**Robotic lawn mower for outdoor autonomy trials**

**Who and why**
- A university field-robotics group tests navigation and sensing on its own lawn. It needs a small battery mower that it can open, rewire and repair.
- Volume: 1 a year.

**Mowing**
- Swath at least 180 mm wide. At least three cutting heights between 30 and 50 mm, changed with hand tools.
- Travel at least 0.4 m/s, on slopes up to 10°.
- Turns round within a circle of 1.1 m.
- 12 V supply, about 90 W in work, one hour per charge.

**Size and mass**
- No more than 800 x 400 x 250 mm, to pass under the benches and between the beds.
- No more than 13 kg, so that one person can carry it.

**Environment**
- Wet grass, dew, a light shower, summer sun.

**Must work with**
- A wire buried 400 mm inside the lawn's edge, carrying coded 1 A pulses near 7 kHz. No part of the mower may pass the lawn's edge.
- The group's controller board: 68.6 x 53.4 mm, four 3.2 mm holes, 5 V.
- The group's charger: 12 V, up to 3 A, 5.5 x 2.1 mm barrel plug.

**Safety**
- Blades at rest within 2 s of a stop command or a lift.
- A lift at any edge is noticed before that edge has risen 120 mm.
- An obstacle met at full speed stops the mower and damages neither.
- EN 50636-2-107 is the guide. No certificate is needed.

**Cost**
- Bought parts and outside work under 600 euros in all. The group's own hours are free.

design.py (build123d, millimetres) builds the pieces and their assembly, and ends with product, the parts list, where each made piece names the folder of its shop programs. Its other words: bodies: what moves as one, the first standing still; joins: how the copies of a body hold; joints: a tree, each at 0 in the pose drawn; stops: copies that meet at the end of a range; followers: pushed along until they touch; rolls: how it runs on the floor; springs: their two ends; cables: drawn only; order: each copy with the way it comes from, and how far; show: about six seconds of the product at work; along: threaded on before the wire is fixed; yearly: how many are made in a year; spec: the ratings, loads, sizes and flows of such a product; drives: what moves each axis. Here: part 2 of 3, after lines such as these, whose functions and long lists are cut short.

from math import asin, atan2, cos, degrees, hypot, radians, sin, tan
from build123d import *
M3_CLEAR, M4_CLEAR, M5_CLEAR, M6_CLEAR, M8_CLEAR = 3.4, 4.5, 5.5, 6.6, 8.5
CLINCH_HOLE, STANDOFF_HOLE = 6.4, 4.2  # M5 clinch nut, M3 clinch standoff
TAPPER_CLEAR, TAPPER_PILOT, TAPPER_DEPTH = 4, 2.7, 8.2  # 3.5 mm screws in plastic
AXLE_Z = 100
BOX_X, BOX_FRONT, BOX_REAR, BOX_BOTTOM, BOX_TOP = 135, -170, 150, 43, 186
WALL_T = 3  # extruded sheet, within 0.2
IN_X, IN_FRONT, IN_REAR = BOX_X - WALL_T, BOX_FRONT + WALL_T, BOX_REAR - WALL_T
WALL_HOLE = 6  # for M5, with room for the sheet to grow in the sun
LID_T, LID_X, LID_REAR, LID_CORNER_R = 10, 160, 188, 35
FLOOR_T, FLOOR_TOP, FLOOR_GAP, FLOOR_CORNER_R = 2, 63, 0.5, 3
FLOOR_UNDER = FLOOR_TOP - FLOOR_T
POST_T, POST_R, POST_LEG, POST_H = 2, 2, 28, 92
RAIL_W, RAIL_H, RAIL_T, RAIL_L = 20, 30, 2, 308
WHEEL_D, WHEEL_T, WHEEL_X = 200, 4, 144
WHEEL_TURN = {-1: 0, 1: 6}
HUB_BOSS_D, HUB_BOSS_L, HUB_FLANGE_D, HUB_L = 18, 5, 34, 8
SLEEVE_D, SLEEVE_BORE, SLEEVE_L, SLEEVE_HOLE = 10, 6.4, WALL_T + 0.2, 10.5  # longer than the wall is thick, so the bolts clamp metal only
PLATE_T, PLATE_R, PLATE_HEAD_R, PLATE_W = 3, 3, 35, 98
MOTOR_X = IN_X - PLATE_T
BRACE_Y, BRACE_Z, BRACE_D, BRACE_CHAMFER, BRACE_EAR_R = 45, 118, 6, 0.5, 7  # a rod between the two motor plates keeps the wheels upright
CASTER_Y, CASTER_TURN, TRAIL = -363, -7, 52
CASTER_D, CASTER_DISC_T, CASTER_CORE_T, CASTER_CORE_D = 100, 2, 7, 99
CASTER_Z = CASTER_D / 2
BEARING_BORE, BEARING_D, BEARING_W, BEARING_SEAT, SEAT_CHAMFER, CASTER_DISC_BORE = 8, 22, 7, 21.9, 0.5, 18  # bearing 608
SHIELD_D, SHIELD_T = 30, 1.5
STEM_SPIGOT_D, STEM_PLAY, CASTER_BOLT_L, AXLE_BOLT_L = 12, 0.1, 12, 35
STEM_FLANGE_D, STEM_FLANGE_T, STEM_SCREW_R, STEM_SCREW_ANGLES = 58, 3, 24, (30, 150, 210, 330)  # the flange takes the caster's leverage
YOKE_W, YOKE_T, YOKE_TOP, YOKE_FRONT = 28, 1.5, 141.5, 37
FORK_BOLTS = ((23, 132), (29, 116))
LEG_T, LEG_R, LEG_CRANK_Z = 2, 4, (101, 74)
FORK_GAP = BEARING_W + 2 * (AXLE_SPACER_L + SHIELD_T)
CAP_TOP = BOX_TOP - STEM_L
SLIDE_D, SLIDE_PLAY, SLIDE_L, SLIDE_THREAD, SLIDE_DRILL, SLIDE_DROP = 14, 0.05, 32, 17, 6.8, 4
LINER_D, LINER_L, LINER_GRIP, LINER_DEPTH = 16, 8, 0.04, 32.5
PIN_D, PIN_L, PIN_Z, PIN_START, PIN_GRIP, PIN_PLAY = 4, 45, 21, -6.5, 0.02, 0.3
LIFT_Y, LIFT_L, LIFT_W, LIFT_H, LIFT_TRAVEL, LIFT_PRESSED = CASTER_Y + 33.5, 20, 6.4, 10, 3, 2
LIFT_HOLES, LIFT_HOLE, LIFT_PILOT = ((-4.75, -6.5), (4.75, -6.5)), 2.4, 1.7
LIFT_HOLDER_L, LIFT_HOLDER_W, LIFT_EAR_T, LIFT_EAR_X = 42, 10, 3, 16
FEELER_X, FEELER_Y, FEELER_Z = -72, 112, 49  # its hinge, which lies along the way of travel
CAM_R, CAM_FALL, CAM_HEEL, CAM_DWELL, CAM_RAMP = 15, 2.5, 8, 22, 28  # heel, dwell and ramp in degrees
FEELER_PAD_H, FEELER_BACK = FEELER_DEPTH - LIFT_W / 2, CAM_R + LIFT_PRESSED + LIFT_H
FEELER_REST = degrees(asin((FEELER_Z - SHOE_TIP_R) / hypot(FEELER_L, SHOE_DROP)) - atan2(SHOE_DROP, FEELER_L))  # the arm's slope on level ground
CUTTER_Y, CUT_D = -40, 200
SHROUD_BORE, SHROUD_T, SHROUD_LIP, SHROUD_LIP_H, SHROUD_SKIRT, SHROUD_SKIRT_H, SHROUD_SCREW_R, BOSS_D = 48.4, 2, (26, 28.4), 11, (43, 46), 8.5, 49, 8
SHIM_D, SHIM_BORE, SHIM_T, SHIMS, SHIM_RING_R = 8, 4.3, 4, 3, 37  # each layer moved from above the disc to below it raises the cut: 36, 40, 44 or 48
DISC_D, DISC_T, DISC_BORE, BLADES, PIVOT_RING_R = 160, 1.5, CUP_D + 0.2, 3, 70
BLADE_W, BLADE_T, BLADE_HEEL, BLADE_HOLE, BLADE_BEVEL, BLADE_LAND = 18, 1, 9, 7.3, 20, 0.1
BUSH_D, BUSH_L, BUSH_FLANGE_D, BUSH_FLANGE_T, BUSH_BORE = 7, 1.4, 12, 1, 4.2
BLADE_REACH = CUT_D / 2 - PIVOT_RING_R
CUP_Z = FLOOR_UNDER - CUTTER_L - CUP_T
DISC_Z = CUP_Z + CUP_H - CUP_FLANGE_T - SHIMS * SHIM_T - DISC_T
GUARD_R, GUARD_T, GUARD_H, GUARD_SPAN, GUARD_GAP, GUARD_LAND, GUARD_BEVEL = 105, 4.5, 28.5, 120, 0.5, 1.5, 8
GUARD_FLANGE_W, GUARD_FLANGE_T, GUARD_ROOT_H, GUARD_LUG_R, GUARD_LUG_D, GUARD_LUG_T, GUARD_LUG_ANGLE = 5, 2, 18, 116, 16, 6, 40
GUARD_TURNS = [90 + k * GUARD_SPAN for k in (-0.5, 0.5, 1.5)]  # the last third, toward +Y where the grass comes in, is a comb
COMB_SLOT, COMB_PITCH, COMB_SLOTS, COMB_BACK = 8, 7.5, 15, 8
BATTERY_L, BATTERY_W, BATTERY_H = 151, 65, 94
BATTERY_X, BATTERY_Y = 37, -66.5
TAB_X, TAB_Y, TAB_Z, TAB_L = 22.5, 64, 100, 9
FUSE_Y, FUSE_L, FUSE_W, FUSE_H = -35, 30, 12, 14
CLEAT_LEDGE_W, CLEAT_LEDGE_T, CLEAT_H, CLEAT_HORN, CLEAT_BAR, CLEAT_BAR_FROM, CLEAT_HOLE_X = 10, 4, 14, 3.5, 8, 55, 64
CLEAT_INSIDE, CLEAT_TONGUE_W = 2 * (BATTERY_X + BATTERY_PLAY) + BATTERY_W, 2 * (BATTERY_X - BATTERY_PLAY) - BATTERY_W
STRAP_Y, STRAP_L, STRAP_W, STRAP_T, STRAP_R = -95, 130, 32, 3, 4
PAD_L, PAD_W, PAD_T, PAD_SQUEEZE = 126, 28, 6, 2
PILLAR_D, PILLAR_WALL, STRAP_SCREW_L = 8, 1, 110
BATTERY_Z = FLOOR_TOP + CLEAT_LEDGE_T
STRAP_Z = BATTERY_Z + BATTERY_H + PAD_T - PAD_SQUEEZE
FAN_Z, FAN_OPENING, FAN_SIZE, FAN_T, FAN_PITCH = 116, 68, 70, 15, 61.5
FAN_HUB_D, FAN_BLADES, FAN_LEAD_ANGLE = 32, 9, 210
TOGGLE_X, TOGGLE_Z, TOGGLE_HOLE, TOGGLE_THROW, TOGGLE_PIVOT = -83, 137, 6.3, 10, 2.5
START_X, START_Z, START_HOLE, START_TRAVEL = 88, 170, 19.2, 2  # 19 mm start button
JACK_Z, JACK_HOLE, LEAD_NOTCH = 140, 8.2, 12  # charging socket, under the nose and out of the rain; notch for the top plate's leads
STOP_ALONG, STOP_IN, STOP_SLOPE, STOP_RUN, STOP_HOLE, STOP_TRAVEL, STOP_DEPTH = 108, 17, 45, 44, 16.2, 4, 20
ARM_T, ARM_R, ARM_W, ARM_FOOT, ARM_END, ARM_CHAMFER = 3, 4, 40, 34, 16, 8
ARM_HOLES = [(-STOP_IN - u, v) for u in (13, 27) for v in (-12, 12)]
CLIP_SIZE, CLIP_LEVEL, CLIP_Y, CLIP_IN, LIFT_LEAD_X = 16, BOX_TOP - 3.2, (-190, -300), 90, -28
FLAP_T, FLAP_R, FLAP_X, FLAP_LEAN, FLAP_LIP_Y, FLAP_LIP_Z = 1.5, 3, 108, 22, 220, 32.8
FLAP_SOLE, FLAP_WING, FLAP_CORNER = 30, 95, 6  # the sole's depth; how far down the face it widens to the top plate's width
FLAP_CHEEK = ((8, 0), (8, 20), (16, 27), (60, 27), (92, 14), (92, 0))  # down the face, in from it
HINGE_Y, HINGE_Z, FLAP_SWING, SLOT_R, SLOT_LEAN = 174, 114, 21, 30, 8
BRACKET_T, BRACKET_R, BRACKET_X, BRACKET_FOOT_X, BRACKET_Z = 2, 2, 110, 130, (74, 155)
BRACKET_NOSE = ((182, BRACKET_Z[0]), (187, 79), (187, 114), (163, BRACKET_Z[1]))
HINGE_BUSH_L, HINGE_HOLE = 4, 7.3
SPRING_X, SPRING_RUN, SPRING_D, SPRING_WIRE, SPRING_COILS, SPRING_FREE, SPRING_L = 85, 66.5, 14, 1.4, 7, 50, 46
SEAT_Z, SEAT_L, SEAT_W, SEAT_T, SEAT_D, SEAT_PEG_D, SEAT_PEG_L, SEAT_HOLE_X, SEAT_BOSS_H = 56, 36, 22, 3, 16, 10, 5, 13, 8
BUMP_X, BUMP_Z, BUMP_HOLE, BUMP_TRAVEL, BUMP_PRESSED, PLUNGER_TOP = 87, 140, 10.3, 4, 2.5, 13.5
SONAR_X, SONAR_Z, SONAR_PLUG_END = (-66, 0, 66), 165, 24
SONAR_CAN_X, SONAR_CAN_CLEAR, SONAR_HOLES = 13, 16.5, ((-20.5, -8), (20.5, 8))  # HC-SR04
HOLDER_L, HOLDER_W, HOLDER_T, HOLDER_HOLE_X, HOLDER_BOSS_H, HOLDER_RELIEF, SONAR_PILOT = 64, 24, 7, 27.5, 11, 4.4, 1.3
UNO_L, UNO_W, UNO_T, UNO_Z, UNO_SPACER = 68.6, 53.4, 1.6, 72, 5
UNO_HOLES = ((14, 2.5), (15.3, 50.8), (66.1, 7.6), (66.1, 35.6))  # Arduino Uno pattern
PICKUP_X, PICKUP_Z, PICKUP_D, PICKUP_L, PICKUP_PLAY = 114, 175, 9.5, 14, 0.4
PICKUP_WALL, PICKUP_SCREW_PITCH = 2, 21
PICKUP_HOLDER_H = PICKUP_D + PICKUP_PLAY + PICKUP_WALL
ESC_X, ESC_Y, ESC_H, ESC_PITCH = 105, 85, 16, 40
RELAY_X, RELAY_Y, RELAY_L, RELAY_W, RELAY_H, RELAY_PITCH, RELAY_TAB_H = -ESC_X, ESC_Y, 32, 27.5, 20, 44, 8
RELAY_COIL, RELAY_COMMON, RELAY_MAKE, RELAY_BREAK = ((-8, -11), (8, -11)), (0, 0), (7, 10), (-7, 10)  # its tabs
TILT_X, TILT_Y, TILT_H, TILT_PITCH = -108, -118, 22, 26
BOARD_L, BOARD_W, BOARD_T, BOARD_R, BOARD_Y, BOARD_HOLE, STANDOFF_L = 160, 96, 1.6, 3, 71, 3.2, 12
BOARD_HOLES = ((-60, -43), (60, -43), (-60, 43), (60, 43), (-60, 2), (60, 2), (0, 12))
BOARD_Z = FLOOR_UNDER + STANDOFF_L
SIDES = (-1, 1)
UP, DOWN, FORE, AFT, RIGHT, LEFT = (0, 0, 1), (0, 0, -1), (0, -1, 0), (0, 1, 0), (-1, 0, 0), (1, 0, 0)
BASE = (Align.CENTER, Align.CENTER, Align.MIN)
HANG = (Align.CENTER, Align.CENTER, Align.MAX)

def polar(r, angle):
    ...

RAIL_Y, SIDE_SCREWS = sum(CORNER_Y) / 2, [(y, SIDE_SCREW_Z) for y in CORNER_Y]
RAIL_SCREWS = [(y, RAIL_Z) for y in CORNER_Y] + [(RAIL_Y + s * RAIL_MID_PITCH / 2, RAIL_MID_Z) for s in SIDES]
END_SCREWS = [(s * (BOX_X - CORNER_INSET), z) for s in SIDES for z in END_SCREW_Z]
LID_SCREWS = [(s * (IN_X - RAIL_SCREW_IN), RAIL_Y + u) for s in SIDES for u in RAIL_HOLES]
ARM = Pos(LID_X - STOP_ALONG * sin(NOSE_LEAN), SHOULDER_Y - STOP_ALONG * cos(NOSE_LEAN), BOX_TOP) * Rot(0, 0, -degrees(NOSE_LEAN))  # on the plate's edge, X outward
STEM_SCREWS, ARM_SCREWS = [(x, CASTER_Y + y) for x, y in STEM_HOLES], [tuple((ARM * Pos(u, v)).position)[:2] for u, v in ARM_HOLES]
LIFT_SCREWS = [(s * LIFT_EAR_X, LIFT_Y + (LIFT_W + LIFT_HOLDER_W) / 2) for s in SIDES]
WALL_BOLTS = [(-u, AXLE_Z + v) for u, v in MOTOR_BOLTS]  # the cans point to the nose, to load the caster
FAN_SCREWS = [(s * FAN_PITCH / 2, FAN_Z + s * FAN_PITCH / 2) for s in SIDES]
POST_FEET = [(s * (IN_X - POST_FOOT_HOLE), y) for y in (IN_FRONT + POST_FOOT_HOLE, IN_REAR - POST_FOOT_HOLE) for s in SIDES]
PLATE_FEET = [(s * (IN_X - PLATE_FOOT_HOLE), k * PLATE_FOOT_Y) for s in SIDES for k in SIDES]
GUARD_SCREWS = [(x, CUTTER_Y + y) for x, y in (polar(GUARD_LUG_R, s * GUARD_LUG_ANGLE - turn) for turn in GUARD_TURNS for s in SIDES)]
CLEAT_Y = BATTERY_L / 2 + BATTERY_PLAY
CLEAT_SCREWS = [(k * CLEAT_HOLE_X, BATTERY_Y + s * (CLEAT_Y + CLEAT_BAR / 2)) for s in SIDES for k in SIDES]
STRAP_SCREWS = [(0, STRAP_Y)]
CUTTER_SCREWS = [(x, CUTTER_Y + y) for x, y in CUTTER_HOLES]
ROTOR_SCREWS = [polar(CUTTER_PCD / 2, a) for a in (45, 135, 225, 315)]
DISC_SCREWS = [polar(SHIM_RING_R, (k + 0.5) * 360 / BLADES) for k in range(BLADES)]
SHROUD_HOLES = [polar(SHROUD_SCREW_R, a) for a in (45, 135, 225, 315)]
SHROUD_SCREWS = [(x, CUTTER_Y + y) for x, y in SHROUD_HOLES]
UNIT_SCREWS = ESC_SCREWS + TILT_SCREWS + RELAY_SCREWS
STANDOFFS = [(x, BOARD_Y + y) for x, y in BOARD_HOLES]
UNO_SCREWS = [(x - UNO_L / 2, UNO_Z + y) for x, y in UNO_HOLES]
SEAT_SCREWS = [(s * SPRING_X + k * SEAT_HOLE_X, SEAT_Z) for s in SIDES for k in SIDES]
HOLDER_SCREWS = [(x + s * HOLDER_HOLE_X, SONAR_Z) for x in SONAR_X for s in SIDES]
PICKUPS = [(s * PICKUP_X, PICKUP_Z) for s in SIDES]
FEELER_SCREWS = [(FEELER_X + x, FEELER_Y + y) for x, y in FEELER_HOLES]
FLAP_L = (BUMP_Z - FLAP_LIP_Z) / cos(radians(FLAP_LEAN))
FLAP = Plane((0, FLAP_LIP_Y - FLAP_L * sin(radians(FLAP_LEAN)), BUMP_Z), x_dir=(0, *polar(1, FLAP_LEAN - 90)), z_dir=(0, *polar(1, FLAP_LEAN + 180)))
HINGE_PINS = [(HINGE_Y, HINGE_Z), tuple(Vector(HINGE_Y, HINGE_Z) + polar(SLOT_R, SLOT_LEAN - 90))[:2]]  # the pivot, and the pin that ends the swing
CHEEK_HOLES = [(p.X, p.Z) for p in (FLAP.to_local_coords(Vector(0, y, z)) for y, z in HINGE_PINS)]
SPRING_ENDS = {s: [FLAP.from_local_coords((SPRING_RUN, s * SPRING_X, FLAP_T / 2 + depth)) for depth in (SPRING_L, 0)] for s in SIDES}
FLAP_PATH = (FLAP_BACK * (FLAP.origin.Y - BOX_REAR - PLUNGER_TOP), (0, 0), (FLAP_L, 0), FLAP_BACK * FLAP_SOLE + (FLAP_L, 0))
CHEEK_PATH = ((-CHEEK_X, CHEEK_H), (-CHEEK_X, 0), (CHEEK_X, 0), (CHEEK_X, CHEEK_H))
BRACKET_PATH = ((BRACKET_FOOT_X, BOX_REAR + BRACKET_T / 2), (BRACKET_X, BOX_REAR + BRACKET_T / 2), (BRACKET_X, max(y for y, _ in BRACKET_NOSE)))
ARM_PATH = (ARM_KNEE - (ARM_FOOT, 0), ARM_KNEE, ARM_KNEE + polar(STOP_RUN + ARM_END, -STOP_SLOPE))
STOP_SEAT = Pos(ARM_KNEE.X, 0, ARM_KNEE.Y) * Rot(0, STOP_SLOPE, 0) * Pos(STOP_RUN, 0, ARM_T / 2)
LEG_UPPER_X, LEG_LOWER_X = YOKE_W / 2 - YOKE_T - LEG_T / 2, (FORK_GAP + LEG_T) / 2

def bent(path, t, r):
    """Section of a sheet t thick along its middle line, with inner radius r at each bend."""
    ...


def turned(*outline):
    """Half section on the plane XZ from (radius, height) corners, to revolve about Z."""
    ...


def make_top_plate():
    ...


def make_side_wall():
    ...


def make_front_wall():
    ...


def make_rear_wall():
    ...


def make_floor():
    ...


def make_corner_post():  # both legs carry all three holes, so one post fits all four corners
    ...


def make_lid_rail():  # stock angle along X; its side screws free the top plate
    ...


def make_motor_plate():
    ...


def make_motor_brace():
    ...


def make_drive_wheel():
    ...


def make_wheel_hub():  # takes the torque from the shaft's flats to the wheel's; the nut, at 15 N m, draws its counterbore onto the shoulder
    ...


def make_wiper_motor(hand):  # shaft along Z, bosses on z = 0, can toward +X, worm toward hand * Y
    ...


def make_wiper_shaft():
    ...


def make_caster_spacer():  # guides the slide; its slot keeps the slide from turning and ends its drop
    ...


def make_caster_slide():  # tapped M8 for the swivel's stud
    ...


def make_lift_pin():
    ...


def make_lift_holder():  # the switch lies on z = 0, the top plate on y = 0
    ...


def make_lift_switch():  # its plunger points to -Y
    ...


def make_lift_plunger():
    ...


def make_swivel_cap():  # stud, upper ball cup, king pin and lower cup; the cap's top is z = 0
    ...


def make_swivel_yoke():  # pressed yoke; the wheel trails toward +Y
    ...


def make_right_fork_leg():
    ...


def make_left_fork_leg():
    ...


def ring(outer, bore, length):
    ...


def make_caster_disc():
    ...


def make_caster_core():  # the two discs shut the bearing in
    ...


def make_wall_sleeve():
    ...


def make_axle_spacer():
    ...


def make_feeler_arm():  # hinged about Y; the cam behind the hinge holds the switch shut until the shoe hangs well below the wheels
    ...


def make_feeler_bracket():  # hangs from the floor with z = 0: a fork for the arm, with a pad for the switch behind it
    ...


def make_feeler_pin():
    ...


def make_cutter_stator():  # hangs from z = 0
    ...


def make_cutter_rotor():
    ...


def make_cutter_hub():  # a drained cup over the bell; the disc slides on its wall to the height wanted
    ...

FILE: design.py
def make_motor_shroud():  # hangs from the floor; lip and skirt straddle the cup's rim as a labyrinth, and the motor cools through the floor
    r, (lip_in, lip_out), (skirt_in, skirt_out) = SHROUD_BORE / 2, SHROUD_LIP, SHROUD_SKIRT
    with BuildPart() as shroud:
        revolve(turned((r, 0), (skirt_out, 0), (skirt_out, SHROUD_SKIRT_H), (skirt_in, SHROUD_SKIRT_H), (skirt_in, SHROUD_T), (lip_out, SHROUD_T),
                       (lip_out, SHROUD_LIP_H), (lip_in, SHROUD_LIP_H), (lip_in, SHROUD_T + lip_in - r), (r, SHROUD_T)).faces(), Axis.Z)
        with Locations(*SHROUD_HOLES):
            Cylinder(BOSS_D / 2, SHROUD_SKIRT_H, align=BASE)
            Cylinder(TAPPER_PILOT / 2, SHROUD_SKIRT_H, align=BASE, mode=Mode.SUBTRACT)
    return shroud.part


def make_cutting_disc():
    with BuildPart() as disc:
        with BuildSketch():
            Circle(DISC_D / 2)
            Circle(DISC_BORE / 2, mode=Mode.SUBTRACT)
            with Locations(*DISC_SCREWS):
                Circle(M4_CLEAR / 2, mode=Mode.SUBTRACT)
            with PolarLocations(PIVOT_RING_R, BLADES):
                Circle(BUSH_BORE / 2, mode=Mode.SUBTRACT)
        extrude(amount=DISC_T)
    return disc.part


def make_blade():  # both long edges cut
    w, bevel = BLADE_W / 2, (BLADE_T - BLADE_LAND) / tan(radians(BLADE_BEVEL))
    with BuildPart() as blade:
        with BuildSketch(Plane.YZ.offset(-BLADE_HEEL)):
            Polygon((-w, 0), (w, 0), (w, BLADE_LAND), (w - bevel, BLADE_T), (bevel - w, BLADE_T), (-w, BLADE_LAND), align=None)
        extrude(amount=BLADE_HEEL + BLADE_REACH)
        Cylinder(BLADE_HOLE / 2, BLADE_T, align=BASE, mode=Mode.SUBTRACT)
    return blade.part


def shoulder_bush(length):
    with BuildPart() as bush:
        Cylinder(BUSH_D / 2, length, align=BASE)
        Cylinder(BUSH_FLANGE_D / 2, BUSH_FLANGE_T, align=HANG)
        Hole(BUSH_BORE / 2)
    return bush.part


def make_blade_bush():  # longer than the blade is thick, so the blade swings with the screw tight
    return shoulder_bush(BUSH_L)


def make_guard():  # a third of the ring round the blades; it reaches 3 below their lowest setting
    inner, outer = GUARD_R - GUARD_FLANGE_W, GUARD_R + GUARD_T
    with BuildPart() as guard:
        section = turned((inner, 0), (outer, 0), (outer, GUARD_H - GUARD_BEVEL), (GUARD_R + GUARD_LAND, GUARD_H),
                         (GUARD_R, GUARD_H), (GUARD_R, GUARD_ROOT_H), (inner, GUARD_FLANGE_T))
        revolve(section.rotate(Axis.Z, (GUARD_GAP - GUARD_SPAN) / 2).faces(), Axis.Z, GUARD_SPAN - GUARD_GAP)
        with PolarLocations(GUARD_LUG_R, 2, start_angle=-GUARD_LUG_ANGLE, angular_range=4 * GUARD_LUG_ANGLE):
            Cylinder(GUARD_LUG_D / 2, GUARD_LUG_T, align=BASE)
            Box(GUARD_LUG_R - GUARD_R - 1, GUARD_LUG_D, GUARD_LUG_T, align=(Align.MAX, Align.CENTER, Align.MIN))
            Cylinder(WALL_HOLE / 2, GUARD_LUG_T, align=BASE, mode=Mode.SUBTRACT)
    return guard.part


def make_guard_comb():  # lets grass through, but no finger
    with BuildPart() as comb:
        add(make_guard())
        with Locations((0, 0, COMB_BACK)):
            with PolarLocations(GUARD_R, COMB_SLOTS, start_angle=-COMB_PITCH * (COMB_SLOTS - 1) / 2, angular_range=COMB_PITCH * COMB_SLOTS):
                Box(3 * GUARD_FLANGE_W, COMB_SLOT, GUARD_H, align=BASE, mode=Mode.SUBTRACT)
    return comb.part


def make_cutter_controller():
    with BuildPart() as esc:
        Box(24, ESC_PITCH - 10, ESC_H, align=BASE)
        with BuildSketch():
            SlotCenterToCenter(ESC_PITCH, 8, rotation=90)
            with GridLocations(0, ESC_PITCH, 1, 2):
                Circle(M3_CLEAR / 2, mode=Mode.SUBTRACT)
        extrude(amount=2)
        with Locations((0, 0, ESC_H)):
            with GridLocations(4, 0, 5, 1):
                Box(2, 12, 5, align=HANG, mode=Mode.SUBTRACT)
    return esc.part


def make_brake_relay():  # T90 size with flanges; without coil current it shorts the cutter motor
    with BuildPart() as relay:
        Box(RELAY_W, RELAY_L, RELAY_H, align=BASE)
        with BuildSketch():
            SlotCenterToCenter(RELAY_PITCH, 8, rotation=90)
            with GridLocations(0, RELAY_PITCH, 1, 2):
                Circle(M3_CLEAR / 2, mode=Mode.SUBTRACT)
        extrude(amount=2)
        for width, tabs in ((4.8, RELAY_COIL), (6.3, (RELAY_COMMON, RELAY_MAKE, RELAY_BREAK))):
            with Locations(*[(x, y, RELAY_H) for x, y in tabs]):
                Box(width, 0.8, RELAY_TAB_H, align=BASE)
    return relay.part


# ---------------------------------------------------------------- batteries

def make_battery():
    with BuildPart() as battery:
        with BuildSketch():
            RectangleRounded(BATTERY_W, BATTERY_L, 3)
        extrude(amount=BATTERY_H)
        with Locations(*[(s * TAB_X, TAB_Y, BATTERY_H) for s in SIDES]):
            Box(12, 12, 1, align=BASE)
            Box(6.3, 0.8, TAB_Z - BATTERY_H, align=BASE)
        with Locations(*[(s * TAB_X, TAB_Y - TAB_L / 2, TAB_Z) for s in SIDES]):
            Box(6.3, TAB_L + 0.8, 0.8)
    return battery.part


def make_fuse_holder():
    with BuildPart() as holder:
        Box(FUSE_W, FUSE_L, FUSE_H - 5, align=BASE)
        Box(FUSE_W - 2, FUSE_L - 10, FUSE_H, align=BASE)
    return holder.part


def make_battery_cleat():  # the ledge lifts the batteries over the screw heads, the tongue keeps the way between them open
    outside = CLEAT_INSIDE / 2 + CLEAT_HORN
    on_ledge = (Align.CENTER, Align.MIN, Align.MIN)
    with BuildPart() as cleat:
        Box(2 * outside, CLEAT_LEDGE_W, CLEAT_LEDGE_T, align=on_ledge)
        Box(CLEAT_TONGUE_W, CLEAT_LEDGE_W, CLEAT_H, align=on_ledge)
        with GridLocations(CLEAT_INSIDE + CLEAT_HORN, 0, 2, 1):
            Box(CLEAT_HORN, CLEAT_LEDGE_W, CLEAT_H, align=on_ledge)
        with Locations((0, -CLEAT_BAR / 2)):
            with GridLocations(outside + CLEAT_BAR_FROM, 0, 2, 1):
                Box(outside - CLEAT_BAR_FROM, CLEAT_BAR, CLEAT_H, align=BASE)
            with GridLocations(2 * CLEAT_HOLE_X, 0, 2, 1):
                Cylinder(TAPPER_PILOT / 2, CLEAT_H, align=BASE, mode=Mode.SUBTRACT)
    return cleat.part


def make_battery_strap():  # at the end away from the tabs, so that no lead crosses it
    with BuildPart() as strap:
        with BuildSketch():
            RectangleRounded(STRAP_L, STRAP_W, STRAP_R)
            Circle(M5_CLEAR / 2, mode=Mode.SUBTRACT)
        extrude(amount=STRAP_T)
    return strap.part


def make_strap_pillar():  # sets the pad's squeeze
    return ring(PILLAR_D, PILLAR_D - 2 * PILLAR_WALL, STRAP_Z - FLOOR_TOP)


def make_battery_pad():
    with BuildPart() as pad:
        with BuildSketch():
            RectangleRounded(PAD_L, PAD_W, 2)
            Circle(PILLAR_D / 2 + 1, mode=Mode.SUBTRACT)
        extrude(amount=PAD_T)
    return pad.part


# ---------------------------------------------------------------- bumper

def make_bumper_flap():  # also the skid that stops the mower from tipping over backward
    with BuildPart() as flap:
        with BuildSketch(Plane.YZ):
            add(bent(CHEEK_PATH, FLAP_T, FLAP_R))
        extrude(amount=FLAP_L)
        with BuildSketch(Plane.XZ):
            Polygon(*[(x, z or -FLAP_T) for x, z in FLAP_CHEEK], align=None)
            with Locations(*CHEEK_HOLES):
                Circle(BUSH_BORE / 2, mode=Mode.SUBTRACT)
        extrude(amount=FLAP_X + 1, both=True, mode=Mode.INTERSECT)
        with BuildSketch(Plane.XZ):
            add(bent(FLAP_PATH, FLAP_T, FLAP_R))
        extrude(amount=FLAP_X - FLAP_T - FLAP_R, both=True)
        with BuildSketch(Plane.XZ):  # below the cheeks, face and sole are as wide as the top plate
            add(bent(((FLAP_WING, 0), *FLAP_PATH[2:]), FLAP_T, FLAP_R))
        extrude(amount=LID_X, both=True)
        corners = flap.edges().filter_by(lambda e: abs(e.length - FLAP_T) < 0.01).group_by(Axis.Y)
        chamfer([*corners[0], *corners[-1]], FLAP_CORNER)
        with Locations(*[(SPRING_RUN, s * SPRING_X) for s in SIDES]):
            Cylinder(M5_CLEAR / 2, FLAP_T, mode=Mode.SUBTRACT)
    return flap.part


def bracket_leg():
    """The leg seen from the side, as (y, z). The slot's ends meet the pin at both ends of the swing."""
    short = degrees((HINGE_HOLE - BUSH_D) / 2 / SLOT_R)
    with BuildSketch(mode=Mode.PRIVATE) as leg:
        Polygon((BOX_REAR, BRACKET_Z[0]), *BRACKET_NOSE, (BOX_REAR, BRACKET_Z[1]), align=None)
        with Locations(HINGE_PINS[0]):
            Circle(HINGE_HOLE / 2, mode=Mode.SUBTRACT)
        SlotArc(CenterArc(HINGE_PINS[0], SLOT_R, SLOT_LEAN - 90 - FLAP_SWING + short, FLAP_SWING - 2 * short, mode=Mode.PRIVATE), HINGE_HOLE, mode=Mode.SUBTRACT)
    return leg.sketch


def bumper_bracket(side):
    """Lies under the rear wall's screws, so that a hit goes into the corner post."""
    with BuildPart() as bracket:
        with BuildSketch():
            add(bent([(side * x, y) for x, y in BRACKET_PATH], BRACKET_T, BRACKET_R))
        extrude(amount=BOX_TOP)
        with BuildSketch(Plane.YZ):
            add(bracket_leg())
        extrude(amount=BOX_X, both=True, mode=Mode.INTERSECT)
        with BuildSketch(Plane.XZ.offset(-BOX_REAR)):
            with Locations(*END_SCREWS):
                Circle(M5_CLEAR / 2)
        extrude(amount=-BRACKET_T, mode=Mode.SUBTRACT)
    return bracket.part


def make_right_bumper_bracket():
    return bumper_bracket(-1)


def make_left_bumper_bracket():
    return bumper_bracket(1)


def make_bumper_bush():
    return shoulder_bush(HINGE_BUSH_L)


def make_bumper_spring():  # 2.4 N/mm: the pair gives 10 N at the lip at rest and takes up 1 J over the swing
    return ring(SPRING_D, SPRING_D - 2 * SPRING_WIRE, SPRING_L)


def make_spring_seat():  # lies on the wall with z = 0, and faces the flap squarely
    centre = SPRING_ENDS[1][0]
    face = Plane((0, centre.Z - SEAT_Z, centre.Y - BOX_REAR), x_dir=(1, 0, 0), z_dir=(0, *polar(1, 90 - FLAP_LEAN)))
    with BuildPart() as seat:
        with Locations(face):
            Cylinder(SEAT_D / 2, SEAT_D, align=HANG)
            Cone(SEAT_PEG_D / 2, SEAT_PEG_D / 2 - 1, SEAT_PEG_L, align=BASE)
        split(bisect_by=Plane.XY)
        with BuildSketch():
            RectangleRounded(SEAT_L, SEAT_W, 3)
        extrude(amount=SEAT_T)
        with GridLocations(2 * SEAT_HOLE_X, 0, 2, 1):
            Cylinder(BOSS_D / 2, SEAT_BOSS_H, align=BASE)
            Cylinder(TAPPER_PILOT / 2, SEAT_BOSS_H, align=BASE, mode=Mode.SUBTRACT)
    return seat.part


# ---------------------------------------------------------------- boards, sensors and switches

def make_driver_board():
    with BuildPart() as board:
        with BuildSketch():
            RectangleRounded(BOARD_L, BOARD_W, BOARD_R)
            with Locations(*BOARD_HOLES):
                Circle(BOARD_HOLE / 2, mode=Mode.SUBTRACT)
        extrude(amount=BOARD_T)
    return board.part


def make_controller():  # varnished against dew, like the driver board
    with BuildPart() as uno:
        Box(UNO_L, UNO_W, UNO_T, align=Align.MIN)
        with Locations(*UNO_HOLES):
            Hole(1.6, 2 * UNO_T)
        # USB socket, supply socket, four headers, the processor and the programming header
        for x, y, length, width, height in ((1.7, 38, 16, 12, 11), (4.4, 8.5, 12.4, 9, 11), (31, 50.8, 24, 2.5, 8.5), (54.6, 50.8, 20.3, 2.5, 8.5),
                                            (36.8, 2.5, 20.3, 2.5, 8.5), (56.5, 2.5, 14, 2.5, 8.5), (46, 16.4, 35, 9, 7), (65, 28, 5, 7.6, 8)):
            with Locations((x, y, UNO_T)):
                Box(length, width, height, align=BASE)
        with Locations((18, 10, UNO_T), (25, 10, UNO_T)):
            Cylinder(3.1, 6, align=BASE)
    return uno.part


def make_sonar():  # looks along +Z
    with BuildPart() as sonar:
        Box(45, 20, 1.6, align=HANG)
        with Locations(*SONAR_HOLES):
            Hole(1)
        with GridLocations(2 * SONAR_CAN_X, 0, 2, 1):
            Cylinder(8, 12, align=BASE)
            with Locations((0, 0, 12)):
                Cylinder(6.5, 1, align=HANG, mode=Mode.SUBTRACT)
        with Locations((0, 7)):  # HC-49S crystal
            Box(11.5, 4.7, 3.5, align=BASE)
        with Locations((0, -8)):  # the header's solder tails
            Box(10, 2, 2, align=BASE)
        with Locations((0, -SONAR_PLUG_END, -1.6)):  # right-angled header and its plug, pointing down
            Box(10.2, SONAR_PLUG_END - 7, 4, align=(Align.CENTER, Align.MIN, Align.MAX))
    return sonar.part


def make_sonar_holder():  # lies on the wall with z = 0
    with BuildPart() as holder:
        with BuildSketch():
            RectangleRounded(HOLDER_L, HOLDER_W, 4)
            with GridLocations(2 * SONAR_CAN_X, 0, 2, 1):
                Circle(SONAR_CAN_CLEAR / 2, mode=Mode.SUBTRACT)
            with Locations(*[(-x, y) for x, y in SONAR_HOLES]):
                Circle(SONAR_PILOT / 2, mode=Mode.SUBTRACT)
        extrude(amount=HOLDER_T)
        with GridLocations(2 * HOLDER_HOLE_X, 0, 2, 1):
            Cylinder(BOSS_D / 2, HOLDER_BOSS_H, align=BASE)
            Cylinder(TAPPER_PILOT / 2, HOLDER_BOSS_H, align=BASE, mode=Mode.SUBTRACT)
        with Locations((0, 0, HOLDER_T)):  # room for the crystal and the solder tails
            Box(2 * SONAR_CAN_X, HOLDER_W, HOLDER_RELIEF, align=HANG, mode=Mode.SUBTRACT)
    return holder.part


def make_wire_coil():  # a ferrite drum along Y, in its sleeve
    with BuildPart() as coil:
        Cylinder(PICKUP_D / 2, PICKUP_L, rotation=(90, 0, 0))
        chamfer(coil.edges().filter_by(GeomType.CIRCLE), 0.5)
    return coil.part


def make_coil_holder():  # its back is z = 0; the wall shuts the trough in which the coil is potted
    width, length = PICKUP_D + PICKUP_PLAY, PICKUP_L + PICKUP_PLAY
    with BuildPart() as holder:
        with BuildSketch():
            RectangleRounded(width + 2 * PICKUP_WALL, length + 2 * PICKUP_WALL, PICKUP_WALL)
            SlotCenterToCenter(PICKUP_SCREW_PITCH, BOSS_D)
        extrude(amount=PICKUP_HOLDER_H)
        with BuildSketch(Plane.XZ):
            with Locations((0, PICKUP_HOLDER_H)):
                SlotCenterToCenter(width, width, rotation=90)
        extrude(amount=length / 2, both=True, mode=Mode.SUBTRACT)
        with Locations(*[(s * PICKUP_SCREW_PITCH / 2, 0, PICKUP_HOLDER_H) for s in SIDES]):
            Cylinder(TAPPER_PILOT / 2, TAPPER_DEPTH, align=HANG, mode=Mode.SUBTRACT)
    return holder.part


BUMP_BUSH = PLUNGER_TOP - 3 - BUMP_TRAVEL + BUMP_PRESSED


def make_bump_switch():  # panel switches have the wall's outer face at z = 0
    with BuildPart() as switch:
        with Locations((0, 0, -WALL_T)):
            Box(30, 16, 16, align=HANG)
            Cylinder(5, WALL_T + BUMP_BUSH, align=BASE)
        with Locations(*[(s * 8, 0, -WALL_T - 16) for s in SIDES]):
            Box(4.8, 0.8, 5, align=HANG)
        with Locations((0, 0, -8)):
            Cylinder(3, 30, align=BASE, mode=Mode.SUBTRACT)
    return switch.part

def make_bump_plunger():
    with BuildPart() as plunger:
        revolve(turned((0, -3), (2.96, -3), (2.96, PLUNGER_TOP - 3), (4, PLUNGER_TOP - 3), (4, PLUNGER_TOP - 0.5), (3.5, PLUNGER_TOP), (0, PLUNGER_TOP)).faces(), Axis.Z)
    return plunger.part


def make_tilt_switch():
    with BuildPart() as switch:
        with BuildSketch():
            SlotCenterToCenter(TILT_PITCH, 9)
            with GridLocations(TILT_PITCH, 0, 2, 1):
                Circle(M3_CLEAR / 2, mode=Mode.SUBTRACT)
        extrude(amount=2)
        Cylinder(7.5, TILT_H, align=BASE)
        with Locations(*[(s * 4, 0, TILT_H) for s in SIDES]):
            Box(0.8, 4.8, 5, align=BASE)
    return switch.part


def make_toggle_switch():
    with BuildPart() as switch:
        with Locations((0, 0, -WALL_T)):
            Box(8, 13, 10, align=HANG)
            Cylinder(3, WALL_T + 4.5, align=BASE)
        with Locations(*[(0, s * 2.5, -WALL_T - 10) for s in SIDES]):
            Box(2, 0.8, 5, align=HANG)
        with Locations((0, 0, TOGGLE_PIVOT)):
            Sphere(1.85, mode=Mode.SUBTRACT)
            Cone(1.5, 2.1, 2, align=BASE, mode=Mode.SUBTRACT)
    return switch.part


def make_toggle_lever():
    with BuildPart() as lever:
        Sphere(1.8)
        Cone(1, 1.3, 9, align=BASE)
        with Locations((0, 0, 9)):
            Sphere(1.35)
    return lever.part


def make_stop_arm():  # hangs under the top plate with z = 0
    with BuildPart() as arm:
        with BuildSketch(Plane.XZ):
            add(bent(ARM_PATH, ARM_T, ARM_R))
        extrude(amount=ARM_W / 2, both=True)
        chamfer(arm.edges().filter_by(lambda e: abs(e.length - ARM_T) < 0.01).group_by(Axis.Z)[0], ARM_CHAMFER)
        with Locations(*ARM_HOLES):
            Cylinder(TAPPER_CLEAR / 2, ARM_T, align=HANG, mode=Mode.SUBTRACT)
        with Locations(STOP_SEAT):
            Cylinder(STOP_HOLE / 2, 3 * ARM_T, mode=Mode.SUBTRACT)
    return arm.part


def make_stop_switch():
    with BuildPart() as switch:
        revolve(turned((0, -STOP_DEPTH), (7.5, -STOP_DEPTH), (7.5, -10), (8, -10), (8, 0), (12, 0), (12, 7), (10.5, 8.5), (5, 8.5), (5, -4), (0, -4)).faces(), Axis.Z)
    return switch.part


def make_stop_button():
    under = 8.5 + STOP_TRAVEL
    with BuildPart() as button:
        revolve(turned((0, 1), (4.95, 1), (4.95, under), (20, under), (20, under + 10), (0, under + 10)).faces(), Axis.Z)
        fillet(button.edges().group_by(Axis.Z)[-1], 6)
    return button.part


def make_start_switch():
    with BuildPart() as switch:
        revolve(turned((0, -26), (8.5, -26), (8.5, -14), (9.5, -14), (9.5, 0), (11, 0), (11, 1), (10, 2), (7, 2), (7, -6), (0, -6)).faces(), Axis.Z)
        with Locations(*[(0, 4 * k, -26) for k in (-1, 0, 1)]):
            Box(2.8, 0.5, 6, align=HANG)
    return switch.part


def make_start_button():
    with BuildPart() as button:
        with Locations((0, 0, START_TRAVEL - 6)):
            Cylinder(6.95, 8, align=BASE)
        fillet(button.edges().group_by(Axis.Z)[-1], 1)
    return button.part


def make_charge_socket():  # 5.5 x 2.1 barrel socket
    with BuildPart() as socket:
        revolve(turned((0, -15), (3.25, -15), (3.25, -10), (4, -10), (4, 0), (5, 0), (5, 2), (2.85, 2), (2.85, -7), (1, -7), (1, 0), (0, 0)).faces(), Axis.Z)
        with Locations(*[(0, s * 2, -15) for s in SIDES]):
            Box(2, 0.5, 4, align=HANG)
    return socket.part


def make_cable_clip():  # sticks on with z = 0
    with BuildPart() as clip:
        Box(CLIP_SIZE, CLIP_SIZE, 1, align=BASE)
        Box(6, 9, 7, align=BASE)
        with Locations((0, 0, 1)):
            Box(6, 6, 4.5, align=BASE, mode=Mode.SUBTRACT)
            Box(6, 1, 6, align=BASE, mode=Mode.SUBTRACT)
    return clip.part


def make_fan_frame():  # its struts lie against the wall at z = 0
    with BuildPart() as frame:
        with BuildSketch():
            RectangleRounded(FAN_SIZE, FAN_SIZE, 4)
            Circle(FAN_OPENING / 2 - 0.5, mode=Mode.SUBTRACT)
            with GridLocations(FAN_PITCH, FAN_PITCH, 2, 2):
                Circle(M4_CLEAR / 2, mode=Mode.SUBTRACT)
        extrude(amount=-FAN_T)
        Cylinder(FAN_HUB_D / 2 + 0.5, 3, align=HANG)
        Cylinder(4, FAN_T - 4, align=HANG)
        with PolarLocations(FAN_SIZE / 3 + 1, 4, start_angle=FAN_LEAD_ANGLE):
            Box(20, 2.5, 3, align=HANG)
        with PolarLocations(FAN_SIZE / 3 + 1, 1, start_angle=FAN_LEAD_ANGLE):  # the wide strut has a channel for the leads
            Box(20, 6, 3, align=HANG)
            with Locations((7, 0)):
                Box(30, 4, 2, align=HANG, mode=Mode.SUBTRACT)
    return frame.part


def make_fan_impeller():
    depth = FAN_T - 4.5
    with BuildSketch(Plane.XY.offset(-4), mode=Mode.PRIVATE) as vane:
        with Locations((FAN_HUB_D / 2 - 1, 0)):
            Rectangle((FAN_OPENING - FAN_HUB_D) / 2 - 0.5, 1.8, align=(Align.MIN, Align.CENTER))
    blade = Solid.extrude_linear_with_rotation(vane.face(), (0, 0, 0), (0, 0, 1 - depth), 32)
    with BuildPart() as impeller:
        with Locations((0, 0, -3.5)):
            Cylinder(FAN_HUB_D / 2, depth + 0.5, align=HANG)
        with PolarLocations(0, FAN_BLADES):
            add(blade)
        Cylinder(4.04, FAN_T - 3.9, align=HANG, mode=Mode.SUBTRACT)
    return impeller.part


# ---------------------------------------------------------------- standard parts

def hexagon(flats, height):
    corner = flats / 2 / cos(radians(30))
    c = (corner - flats / 2) * 0.7
    with BuildPart(mode=Mode.PRIVATE) as prism:
        with BuildSketch():
            RegularPolygon(corner, 6)
        extrude(amount=height)
        revolve(turned((0, 0), (flats / 2 - 0.05, 0), (corner + 0.05, c), (corner + 0.05, height - c), (flats / 2 - 0.05, height), (0, height)).faces(), Axis.Z, mode=Mode.INTERSECT)
    return prism.part


def shank(d, length, point=None):
    tip, run = (0.1 * d, point) if point else (0.38 * d, 0.12 * d)
    return turned((0, 0), (0, -length), (tip, -length), (d / 2, run - length), (d / 2, 0)).faces()


def make_hex_bolt(d, length, flats, head):
    with BuildPart() as bolt:
        add(hexagon(flats, head))
        revolve(shank(d, length), Axis.Z)
    return bolt.part


def make_slotted_screw(d, length, head_d, head):  # mushroom head
    with BuildPart() as screw:
        with BuildSketch(Plane.XZ):
            with BuildLine():
                Polyline((0, head), (0, 0), (head_d / 2, 0), (head_d / 2, 0.5))
                TangentArc((0, head), (head_d / 2, 0.5), tangent=(1, 0))
            make_face()
        revolve(axis=Axis.Z)
        revolve(shank(d, length), Axis.Z)
        with Locations((0, 0, head)):
            Box(head_d + 1, d / 4, 0.55 * head, align=HANG, mode=Mode.SUBTRACT)
    return screw.part


def make_round_screw(d, length, head_d, head, key=0, point=None):  # with a hexagon socket of size key, or else a cross recess
    with BuildPart() as screw:
        Cylinder(head_d / 2, head, align=BASE)
        fillet(screw.edges().group_by(Axis.Z)[-1], 0.1 * d if head >= d else 0.55 * head)
        revolve(shank(d, length, point), Axis.Z)
        with BuildSketch(Plane.XY.offset(head)):
            if key:
                RegularPolygon(key / 2, 6, major_radius=False)
            else:
                Rectangle(0.9 * d, 0.22 * d)
                Rectangle(0.22 * d, 0.9 * d)
        extrude(amount=-0.55 * head, mode=Mode.SUBTRACT)
    return screw.part


def make_nut(d, flats, height, insert=0, flange=0):
    with BuildPart() as nut:
        add(hexagon(flats, height))
        if insert:
            with Locations((0, 0, height)):
                Cone(0.47 * flats, 0.4 * flats, insert, align=BASE)
        if flange:
            revolve(turned((0, 0), (flange / 2, 0), (flange / 2, 1.2), (flats / 2 - 0.5, 2.4), (0, 2.4)).faces(), Axis.Z)
        Hole(d / 2)
    return nut.part


def make_clinch_nut():
    with BuildPart() as nut:
        Cylinder(8.7 / 2, 2, align=BASE)
        Cylinder(CLINCH_HOLE / 2, 0.9, align=HANG)
        Hole(2.5)
    return nut.part


def at(x, y, z, way=UP, spin=0):
    """A place whose Z points along way; its Y points up if way is level."""
    way = Vector(way)
    return Plane((x, y, z), x_dir=(1, 0, 0) if way.Z else Vector(UP).cross(way), z_dir=way).location * Rot(0, 0, spin)


def on_side(s, y, z, out=0, spin=0):
    return at(s * (BOX_X + out), y, z, (s, 0, 0), spin)


def on_front(x, z, out=0, spin=0):
    return at(x, BOX_FRONT - out, z, FORE, spin)


def on_rear(x, z, out=0, spin=0):
    return at(x, BOX_REAR + out, z, AFT, spin)


FLIP = Rot(180, 0, 0)
CASTER = Pos(0, CASTER_Y, 0) * Rot(0, 0, 180 + CASTER_TURN)
CASTER_AXLE = CASTER * at(0, TRAIL, CASTER_Z, (1, 0, 0))
CUTTER = Pos(0, CUTTER_Y, 0)
STOP_PLACE, START_PLACE = ARM * STOP_SEAT, on_front(START_X, START_Z)
LIFT_TIP = at(0, LIFT_Y, CAP_TOP + PIN_Z + PIN_D / 2)
FEELER_HINGE, FEELER_TIP = at(FEELER_X, FEELER_Y, FEELER_Z, AFT), at(FEELER_X - CAM_R, FEELER_Y, FEELER_Z, RIGHT)
PIVOTS = [CUTTER * Rot(0, 0, 90 + k * 360 / BLADES) * Pos(PIVOT_RING_R, 0, DISC_Z - BUSH_L) for k in range(BLADES)]

if __name__ == "__main__":
    side_places = [on_side(s, y, z, 0, 35 + z) for s in SIDES for y, z in SIDE_SCREWS]
    front_places = [on_front(x, z, 0, 45) for x, z in END_SCREWS]
    rear_places = [on_rear(x, z, 0, 45) for x, z in END_SCREWS]
    wall_places = side_places + front_places + rear_places
    rail_places = [on_side(s, y, z, 0, 20) for s in SIDES for y, z in RAIL_SCREWS]
    motors = {s: at(s * MOTOR_X, 0, AXLE_Z, (s, 0, 0), 90 + 90 * s) for s in SIDES}
    wheels = {s: at(s * WHEEL_X, 0, AXLE_Z, (s, 0, 0), -WHEEL_TURN[s]) for s in SIDES}
    motor_bolts = [on_side(s, y, z, SLEEVE_L - WALL_T) for s in SIDES for y, z in WALL_BOLTS]
    sonars = [on_rear(x, SONAR_Z, -WALL_T - HOLDER_T) for x in SONAR_X]
    bumps = [on_rear(s * BUMP_X, BUMP_Z) for s in SIDES]
    hinges = [at(s * (FLAP_X + HINGE_BUSH_L), y, z, (-s, 0, 0)) for s in SIDES for y, z in HINGE_PINS]
    pegs = [FLAP.location * Pos(SPRING_RUN, s * SPRING_X) for s in SIDES]
    lift = at(0, LIFT_Y + LIFT_W / 2, BOX_TOP, AFT)
    feeler_switch = at(FEELER_X - FEELER_BACK, FEELER_Y, FLOOR_UNDER - FEELER_PAD_H, UP, 90)
    pickups = [on_rear(x, z, PICKUP_HOLDER_H) * FLIP for x, z in PICKUPS]
    fork_bolts = [CASTER * at(0, u, z, (1, 0, 0)) for u, z in FORK_BOLTS]
    fan, toggle = on_front(0, FAN_Z, -WALL_T), on_front(TOGGLE_X, TOGGLE_Z)
    jack = on_front(START_X, JACK_Z)
    cup, disc = (CUTTER * Rot(0, 0, 90) * Pos(0, 0, z) for z in (CUP_Z, DISC_Z))
    uno_back = WALL_T + UNO_SPACER

    post, rail, plate, wheel, hub, shaft = make_corner_post(), make_lid_rail(), make_motor_plate(), make_drive_wheel(), make_wheel_hub(), make_wiper_shaft()
    guard, blade, bush, battery, cleat = make_guard(), make_blade(), make_blade_bush(), make_battery(), make_battery_cleat()
    sonar, holder, bump, plunger, fuse = make_sonar(), make_sonar_holder(), make_bump_switch(), make_bump_plunger(), make_fuse_holder()
    lift_switch, lift_plunger, coil, coil_holder = make_lift_switch(), make_lift_plunger(), make_wire_coil(), make_coil_holder()
    hinge_bush, spring, seat = make_bumper_bush(), make_bumper_spring(), make_spring_seat()
    liner, shim = ring(LINER_D + LINER_GRIP, SLIDE_D, LINER_L), ring(SHIM_D, SHIM_BORE, SHIM_T)
    side_wall, sleeve, clip, caster_disc, axle_spacer = make_side_wall(), make_wall_sleeve(), make_cable_clip(), make_caster_disc(), make_axle_spacer()
    box_screw, short_screw, fan_screw = make_slotted_screw(5, 16, 11.5, 3.1), make_slotted_screw(5, 10, 11.5, 3.1), make_slotted_screw(4, 25, 9.4, 2.5)
    tapper, holder_screw = (make_round_screw(3.5, length, 6.7, 2.9, point=2.8) for length in (9.5, 13))
    sonar_screw, lift_screw = make_round_screw(1.7, 6, 3.2, 1.4, point=1.4), make_round_screw(2.2, 13, 4.2, 1.8, point=1.8)
    m3x6, m3x10, m3x16 = (make_round_screw(3, length, 5.6, 2.4) for length in (6, 10, 16))
    m4x12, m4x16, m4x20 = (make_round_screw(4, length, 7.6, 2.2, key=2.5) for length in (12, 16, 20))
    hub_screw = make_round_screw(3, 10, 5.5, 3, key=2.5)
    motor_bolt, fork_bolt = make_hex_bolt(6, 20, 10, 4), make_hex_bolt(5, 35, 8, 3.5)
    lock3, lock4, lock5 = make_nut(3, 5.5, 2.4, 1.6), make_nut(4, 7, 3.2, 1.8), make_nut(5, 8, 4.7, 1.5)
    nut5, wheel_nut, bump_nut, clinch = make_nut(5, 8, 4.7), make_nut(8, 13, 8, flange=17.9), make_nut(10, 16, 5), make_clinch_nut()
    washer6, shield, standoff, uno_spacer = ring(12, 6.4, 1.6), ring(SHIELD_D, 8.4, SHIELD_T), ring(STANDOFF_HOLE, 3, STANDOFF_L), ring(6, 3.2, UNO_SPACER)

    assembly = Compound(children=[
        Pos(0, 0, FLOOR_UNDER) * make_floor(),  # Floor-1
        Pos(0, 0, BOX_TOP) * make_top_plate(),  # Top plate-1
        *[at(x, 0, AXLE_Z, (1, 0, 0)) * side_wall for x in (-BOX_X, IN_X)],  # Side wall
        at(0, IN_FRONT, AXLE_Z, FORE) * make_front_wall(),  # Front wall-1
        at(0, BOX_REAR, AXLE_Z, FORE) * make_rear_wall(),  # Rear wall-1
        *[at(x, y, FLOOR_TOP, UP, 90 * k) * post for k, (x, y) in enumerate(((-IN_X, IN_FRONT), (IN_X, IN_FRONT), (IN_X, IN_REAR), (-IN_X, IN_REAR)))],  # Corner post
        *[at(s * IN_X, RAIL_Y, BOX_TOP, DOWN, 90 * s) * rail for s in SIDES],  # Lid rail
        *[at(s * IN_X, 0, AXLE_Z, UP, 90 * s) * plate for s in SIDES],  # Motor plate
        *[place * box_screw for place in side_places + front_places + [place * Pos(0, 0, BRACKET_T) for place in rear_places]],  # Box screw
        *[at(x, y, FLOOR_UNDER, DOWN) * box_screw for x, y in POST_FEET + PLATE_FEET],  # Box screw
        *[place * Pos(0, 0, -WALL_T - POST_T) * FLIP * lock5 for place in wall_places],  # Lock nut M5
        *[at(x, y, FLOOR_TOP + t) * lock5 for feet, t in ((POST_FEET, POST_T), (PLATE_FEET, PLATE_T)) for x, y in feet],  # Lock nut M5
        *[place * short_screw for place in rail_places],  # Short screw, nylon patch
        *[at(x, y, FLOOR_UNDER - GUARD_LUG_T, DOWN) * short_screw for x, y in GUARD_SCREWS],  # Short screw, nylon patch
        *[place * Pos(0, 0, -WALL_T - RAIL_T) * FLIP * clinch for place in rail_places],  # Clinch nut
        *[at(x, y, FLOOR_UNDER, DOWN) * clinch for x, y in STRAP_SCREWS],  # Clinch nut
        *[at(x, y, FLOOR_TOP) * clinch for x, y in GUARD_SCREWS],  # Clinch nut
        *[at(x, y, BOX_TOP - RAIL_T, DOWN) * tapper for x, y in LID_SCREWS],  # Tapping screw
        *[at(x, y, FLOOR_UNDER, DOWN) * tapper for x, y in CLEAT_SCREWS],  # Tapping screw
        *[on_rear(x, z) * holder_screw for x, z in HOLDER_SCREWS],  # Holder screw
        *[at(x, y, BOX_TOP, DOWN, 90) * clip for x, y in zip((0, LIFT_LEAD_X), CLIP_Y)],  # Cable clip
        ARM * at(-CLIP_IN, 0, 0, DOWN) * clip,  # Cable clip-3

        motors[-1] * make_wiper_motor(1),  # Right wiper motor-1
        motors[1] * make_wiper_motor(-1),  # Left wiper motor-1
        wheels[-1] * Pos(0, 0, MOTOR_X - WHEEL_X) * shaft,  # Right motor shaft-1
        wheels[1] * Pos(0, 0, MOTOR_X - WHEEL_X) * shaft,  # Left motor shaft-1
        *[place * Pos(0, 0, -SLEEVE_L) * sleeve for place in motor_bolts],  # Wall sleeve
        *[place * washer6 for place in motor_bolts],  # Motor washer
        *[place * Pos(0, 0, 1.6) * motor_bolt for place in motor_bolts],  # Motor bolt, nylon patch
        at(0, BRACE_Y, BRACE_Z, LEFT) * make_motor_brace(),  # Motor brace-1
        *[on_side(s, BRACE_Y, BRACE_Z, -WALL_T) * m3x10 for s in SIDES],  # Brace screw, nylon patch
        *[wheels[s] * Pos(0, 0, -HUB_L) * hub for s in SIDES],  # Wheel hub
        *[wheels[s] * wheel for s in SIDES],  # Drive wheel
        *[wheels[s] * Pos(0, 0, WHEEL_T) * Rot(0, 0, 30) * wheel_nut for s in SIDES],  # Wheel nut

        at(0, CASTER_Y, BOX_TOP + LID_T) * make_hex_bolt(8, CASTER_BOLT_L, 13, 5.3),  # Caster bolt, nylon patch-1
        at(0, CASTER_Y, CAP_TOP) * make_caster_spacer(),  # Caster spacer-1
        *[at(x, y, BOX_TOP - STEM_FLANGE_T, DOWN) * tapper for x, y in STEM_SCREWS],  # Tapping screw
        *[at(0, CASTER_Y, CAP_TOP + z) * liner for z in (0, LINER_DEPTH - LINER_L)],  # Slide bush
        at(0, CASTER_Y, CAP_TOP) * make_caster_slide(),  # Caster slide-1
        at(0, CASTER_Y + PIN_START, CAP_TOP + PIN_Z, AFT) * make_lift_pin(),  # Lift pin-1
        lift * make_lift_holder(),  # Lift holder-1
        *[at(x, y, BOX_TOP - LIFT_EAR_T, DOWN) * tapper for x, y in LIFT_SCREWS],  # Tapping screw
        lift * lift_switch,  # Lift switch-1
        LIFT_TIP * lift_plunger,  # Lift plunger-1
        *[lift * at(x, y, -LIFT_W, DOWN) * lift_screw for x, y in LIFT_HOLES],  # Lift switch screw
        at(0, CASTER_Y, CAP_TOP) * make_swivel_cap(),  # Swivel cap-1
        CASTER * make_swivel_yoke(),  # Swivel yoke-1
        CASTER * make_right_fork_leg(),  # Right fork leg-1
        CASTER * make_left_fork_leg(),  # Left fork leg-1
        *[place * Pos(0, 0, -YOKE_W / 2) * FLIP * fork_bolt for place in fork_bolts],  # Fork bolt
        *[place * turn * Pos(0, 0, LEG_T / 2 - LEG_UPPER_X) * nut5 for turn in (Rot(0, 0, 0), FLIP) for place in fork_bolts],  # Fork nut
        *[place * Pos(0, 0, YOKE_W / 2) * nut5 for place in fork_bolts],  # Fork nut
        CASTER_AXLE * Pos(0, 0, -CASTER_CORE_T / 2) * make_caster_core(),  # Caster core-1
        *[CASTER_AXLE * turn * Pos(0, 0, CASTER_CORE_T / 2) * caster_disc for turn in (Rot(0, 0, 0), FLIP)],  # Caster disc
        CASTER_AXLE * Pos(0, 0, -BEARING_W / 2) * ring(BEARING_D, 12.6, BEARING_W),  # Bearing outer ring-1
        CASTER_AXLE * Pos(0, 0, -BEARING_W / 2) * ring(12.5, BEARING_BORE, BEARING_W),  # Bearing inner ring-1
        *[CASTER_AXLE * turn * Pos(0, 0, BEARING_W / 2) * axle_spacer for turn in (Rot(0, 0, 0), FLIP)],  # Axle spacer
        *[CASTER_AXLE * turn * Pos(0, 0, FORK_GAP / 2 - SHIELD_T) * shield for turn in (Rot(0, 0, 0), FLIP)],  # Axle washer
        CASTER_AXLE * Pos(0, 0, FORK_GAP / 2 + LEG_T) * Rot(0, 0, 15) * make_hex_bolt(8, AXLE_BOLT_L, 13, 5.3),  # Axle bolt-1
        CASTER_AXLE * FLIP * Pos(0, 0, FORK_GAP / 2 + LEG_T) * make_nut(8, 13, 6.8, 2.4),  # Axle nut-1

        at(0, CUTTER_Y, FLOOR_UNDER) * make_cutter_stator(),  # Cutter stator-1
        at(0, CUTTER_Y, FLOOR_UNDER) * make_cutter_rotor(),  # Cutter rotor-1
        *[at(x, y, FLOOR_TOP) * m3x6 for x, y in CUTTER_SCREWS],  # Cutter screw, thread lock
        at(0, CUTTER_Y, FLOOR_UNDER, DOWN) * make_motor_shroud(),  # Motor shroud-1
        *[at(x, y, FLOOR_TOP) * tapper for x, y in SHROUD_SCREWS],  # Tapping screw
        cup * make_cutter_hub(),  # Cutter hub-1
        *[cup * at(x, y, 0, DOWN) * hub_screw for x, y in ROTOR_SCREWS],  # Hub screw, thread lock
        *[disc * Pos(x, y, DISC_T + k * SHIM_T) * shim for k in range(SHIMS) for x, y in DISC_SCREWS],  # Height spacer
        disc * make_cutting_disc(),  # Cutting disc-1
        *[disc * at(x, y, 0, DOWN) * m4x20 for x, y in DISC_SCREWS],  # Disc screw, thread lock
        *[place * blade for place in PIVOTS],  # Blade
        *[place * bush for place in PIVOTS],  # Blade bush
        *[place * at(0, 0, -BUSH_FLANGE_T, DOWN) * m4x12 for place in PIVOTS],  # Screw M4
        *[place * Pos(0, 0, BUSH_L + DISC_T) * lock4 for place in PIVOTS],  # Lock nut M4
        *[at(0, CUTTER_Y, FLOOR_UNDER, DOWN, turn) * guard for turn in GUARD_TURNS[:2]],  # Guard
        at(0, CUTTER_Y, FLOOR_UNDER, DOWN, GUARD_TURNS[2]) * make_guard_comb(),  # Guard comb-1
        at(ESC_X, ESC_Y, FLOOR_TOP) * make_cutter_controller(),  # Cutter controller-1
        at(TILT_X, TILT_Y, FLOOR_TOP) * make_tilt_switch(),  # Tilt switch-1
        at(RELAY_X, RELAY_Y, FLOOR_TOP) * make_brake_relay(),  # Brake relay-1
        *[at(x, y, FLOOR_TOP + 2) * m3x10 for x, y in UNIT_SCREWS],  # Screw M3
        *[at(x, y, FLOOR_UNDER, DOWN) * lock3 for x, y in UNIT_SCREWS],  # Lock nut M3

        *[at(s * BATTERY_X, BATTERY_Y, BATTERY_Z) * battery for s in SIDES],  # Battery
        *[at(s * BATTERY_X - TAB_X, FUSE_Y, BATTERY_Z + BATTERY_H) * fuse for s in SIDES],  # Fuse holder
        *[at(0, BATTERY_Y + s * CLEAT_Y, FLOOR_TOP, UP, 90 + 90 * s) * cleat for s in SIDES],  # Battery cleat
        at(0, STRAP_Y, FLOOR_TOP) * make_strap_pillar(),  # Strap pillar-1
        at(0, STRAP_Y, STRAP_Z) * make_battery_strap(),  # Battery strap-1
        at(0, STRAP_Y, STRAP_Z - PAD_T) * make_battery_pad(),  # Battery pad-1
        at(0, STRAP_Y, STRAP_Z + STRAP_T) * make_round_screw(5, STRAP_SCREW_L, 8.5, 5, key=4),  # Strap screw, nylon patch-1
        *[at(x, y, FLOOR_UNDER) * standoff for x, y in STANDOFFS],  # Standoff
        at(0, BOARD_Y, BOARD_Z) * make_driver_board(),  # Driver board-1
        *[at(x, y, BOARD_Z + BOARD_T) * m3x6 for x, y in STANDOFFS],  # Board screw, nylon patch

        fan * make_fan_frame(),  # Fan frame-1
        fan * make_fan_impeller(),  # Fan impeller-1
        *[on_front(x, z, 0, 40) * fan_screw for x, z in FAN_SCREWS],  # Fan screw
        *[on_front(x, z, -WALL_T - FAN_T) * FLIP * lock4 for x, z in FAN_SCREWS],  # Lock nut M4
        toggle * make_toggle_switch(),  # Toggle switch-1
        toggle * Pos(0, 0, TOGGLE_PIVOT) * Rot(-TOGGLE_THROW, 0, 0) * make_toggle_lever(),  # Toggle lever-1
        toggle * ring(12, 6.2, 0.6),  # Toggle washer-1
        toggle * Pos(0, 0, 0.6) * make_nut(6, 8, 1.8),  # Toggle nut-1
        START_PLACE * make_start_switch(),  # Start switch-1
        START_PLACE * make_start_button(),  # Start button-1
        START_PLACE * Pos(0, 0, -WALL_T) * FLIP * make_nut(19, 22, 3),  # Start switch nut-1
        ARM * make_stop_arm(),  # Stop arm-1
        *[at(x, y, BOX_TOP - ARM_T, DOWN) * tapper for x, y in ARM_SCREWS],  # Tapping screw
        STOP_PLACE * make_stop_switch(),  # Stop switch-1
        STOP_PLACE * make_stop_button(),  # Stop button-1
        STOP_PLACE * Pos(0, 0, -ARM_T) * FLIP * make_nut(16, 19, 4),  # Stop switch nut-1
        jack * make_charge_socket(),  # Charge socket-1
        jack * Pos(0, 0, -WALL_T) * FLIP * make_nut(8, 13, 4),  # Socket nut-1

        at(-UNO_L / 2, BOX_REAR - uno_back, UNO_Z, FORE) * make_controller(),  # Controller-1
        *[on_rear(x, z, -uno_back) * uno_spacer for x, z in UNO_SCREWS],  # Controller spacer
        *[on_rear(x, z, -uno_back - UNO_T) * FLIP * m3x16 for x, z in UNO_SCREWS],  # Controller screw
        *[on_rear(x, z) * lock3 for x, z in UNO_SCREWS],  # Lock nut M3
        *[at(x, IN_REAR, SONAR_Z, FORE) * holder for x in SONAR_X],  # Sonar holder
        *[place * sonar for place in sonars],  # Sonar
        *[place * at(x, y, -1.6, DOWN) * sonar_screw for place in sonars for x, y in SONAR_HOLES],  # Sonar screw

        Pos() * make_right_bumper_bracket(),  # Right bumper bracket-1
        Pos() * make_left_bumper_bracket(),  # Left bumper bracket-1
        FLAP.location * make_bumper_flap(),  # Bumper flap-1
        *[place * hinge_bush for place in hinges],  # Bumper bush
        *[place * at(0, 0, -BUSH_FLANGE_T, DOWN) * m4x16 for place in hinges],  # Bumper screw
        *[place * Pos(0, 0, HINGE_BUSH_L + FLAP_T) * lock4 for place in hinges],  # Lock nut M4
        *[place * Pos(0, 0, -FLAP_T / 2) * FLIP * short_screw for place in pegs],  # Short screw, nylon patch
        *[place * Pos(0, 0, FLAP_T / 2) * nut5 for place in pegs],  # Spring peg nut
        *[place * Pos(0, 0, FLAP_T / 2) * spring for place in pegs],  # Bumper spring
        *[on_rear(s * SPRING_X, SEAT_Z) * seat for s in SIDES],  # Spring seat
        *[on_rear(x, z, -WALL_T) * FLIP * tapper for x, z in SEAT_SCREWS],  # Tapping screw
        *[place * bump for place in bumps],  # Bump switch
        *[place * plunger for place in bumps],  # Bump plunger
        *[place * bump_nut for place in bumps],  # Bump switch nut

        at(FEELER_X, FEELER_Y, FLOOR_UNDER, DOWN) * make_feeler_bracket(),  # Feeler bracket-1
        *[at(x, y, FLOOR_TOP) * tapper for x, y in FEELER_SCREWS],  # Tapping screw
        Pos(FEELER_X, FEELER_Y, FEELER_Z) * Rot(0, FEELER_REST, 0) * make_feeler_arm(),  # Feeler arm-1
        FEELER_HINGE * make_feeler_pin(),  # Feeler pin-1
        feeler_switch * lift_switch,  # Lift switch-2
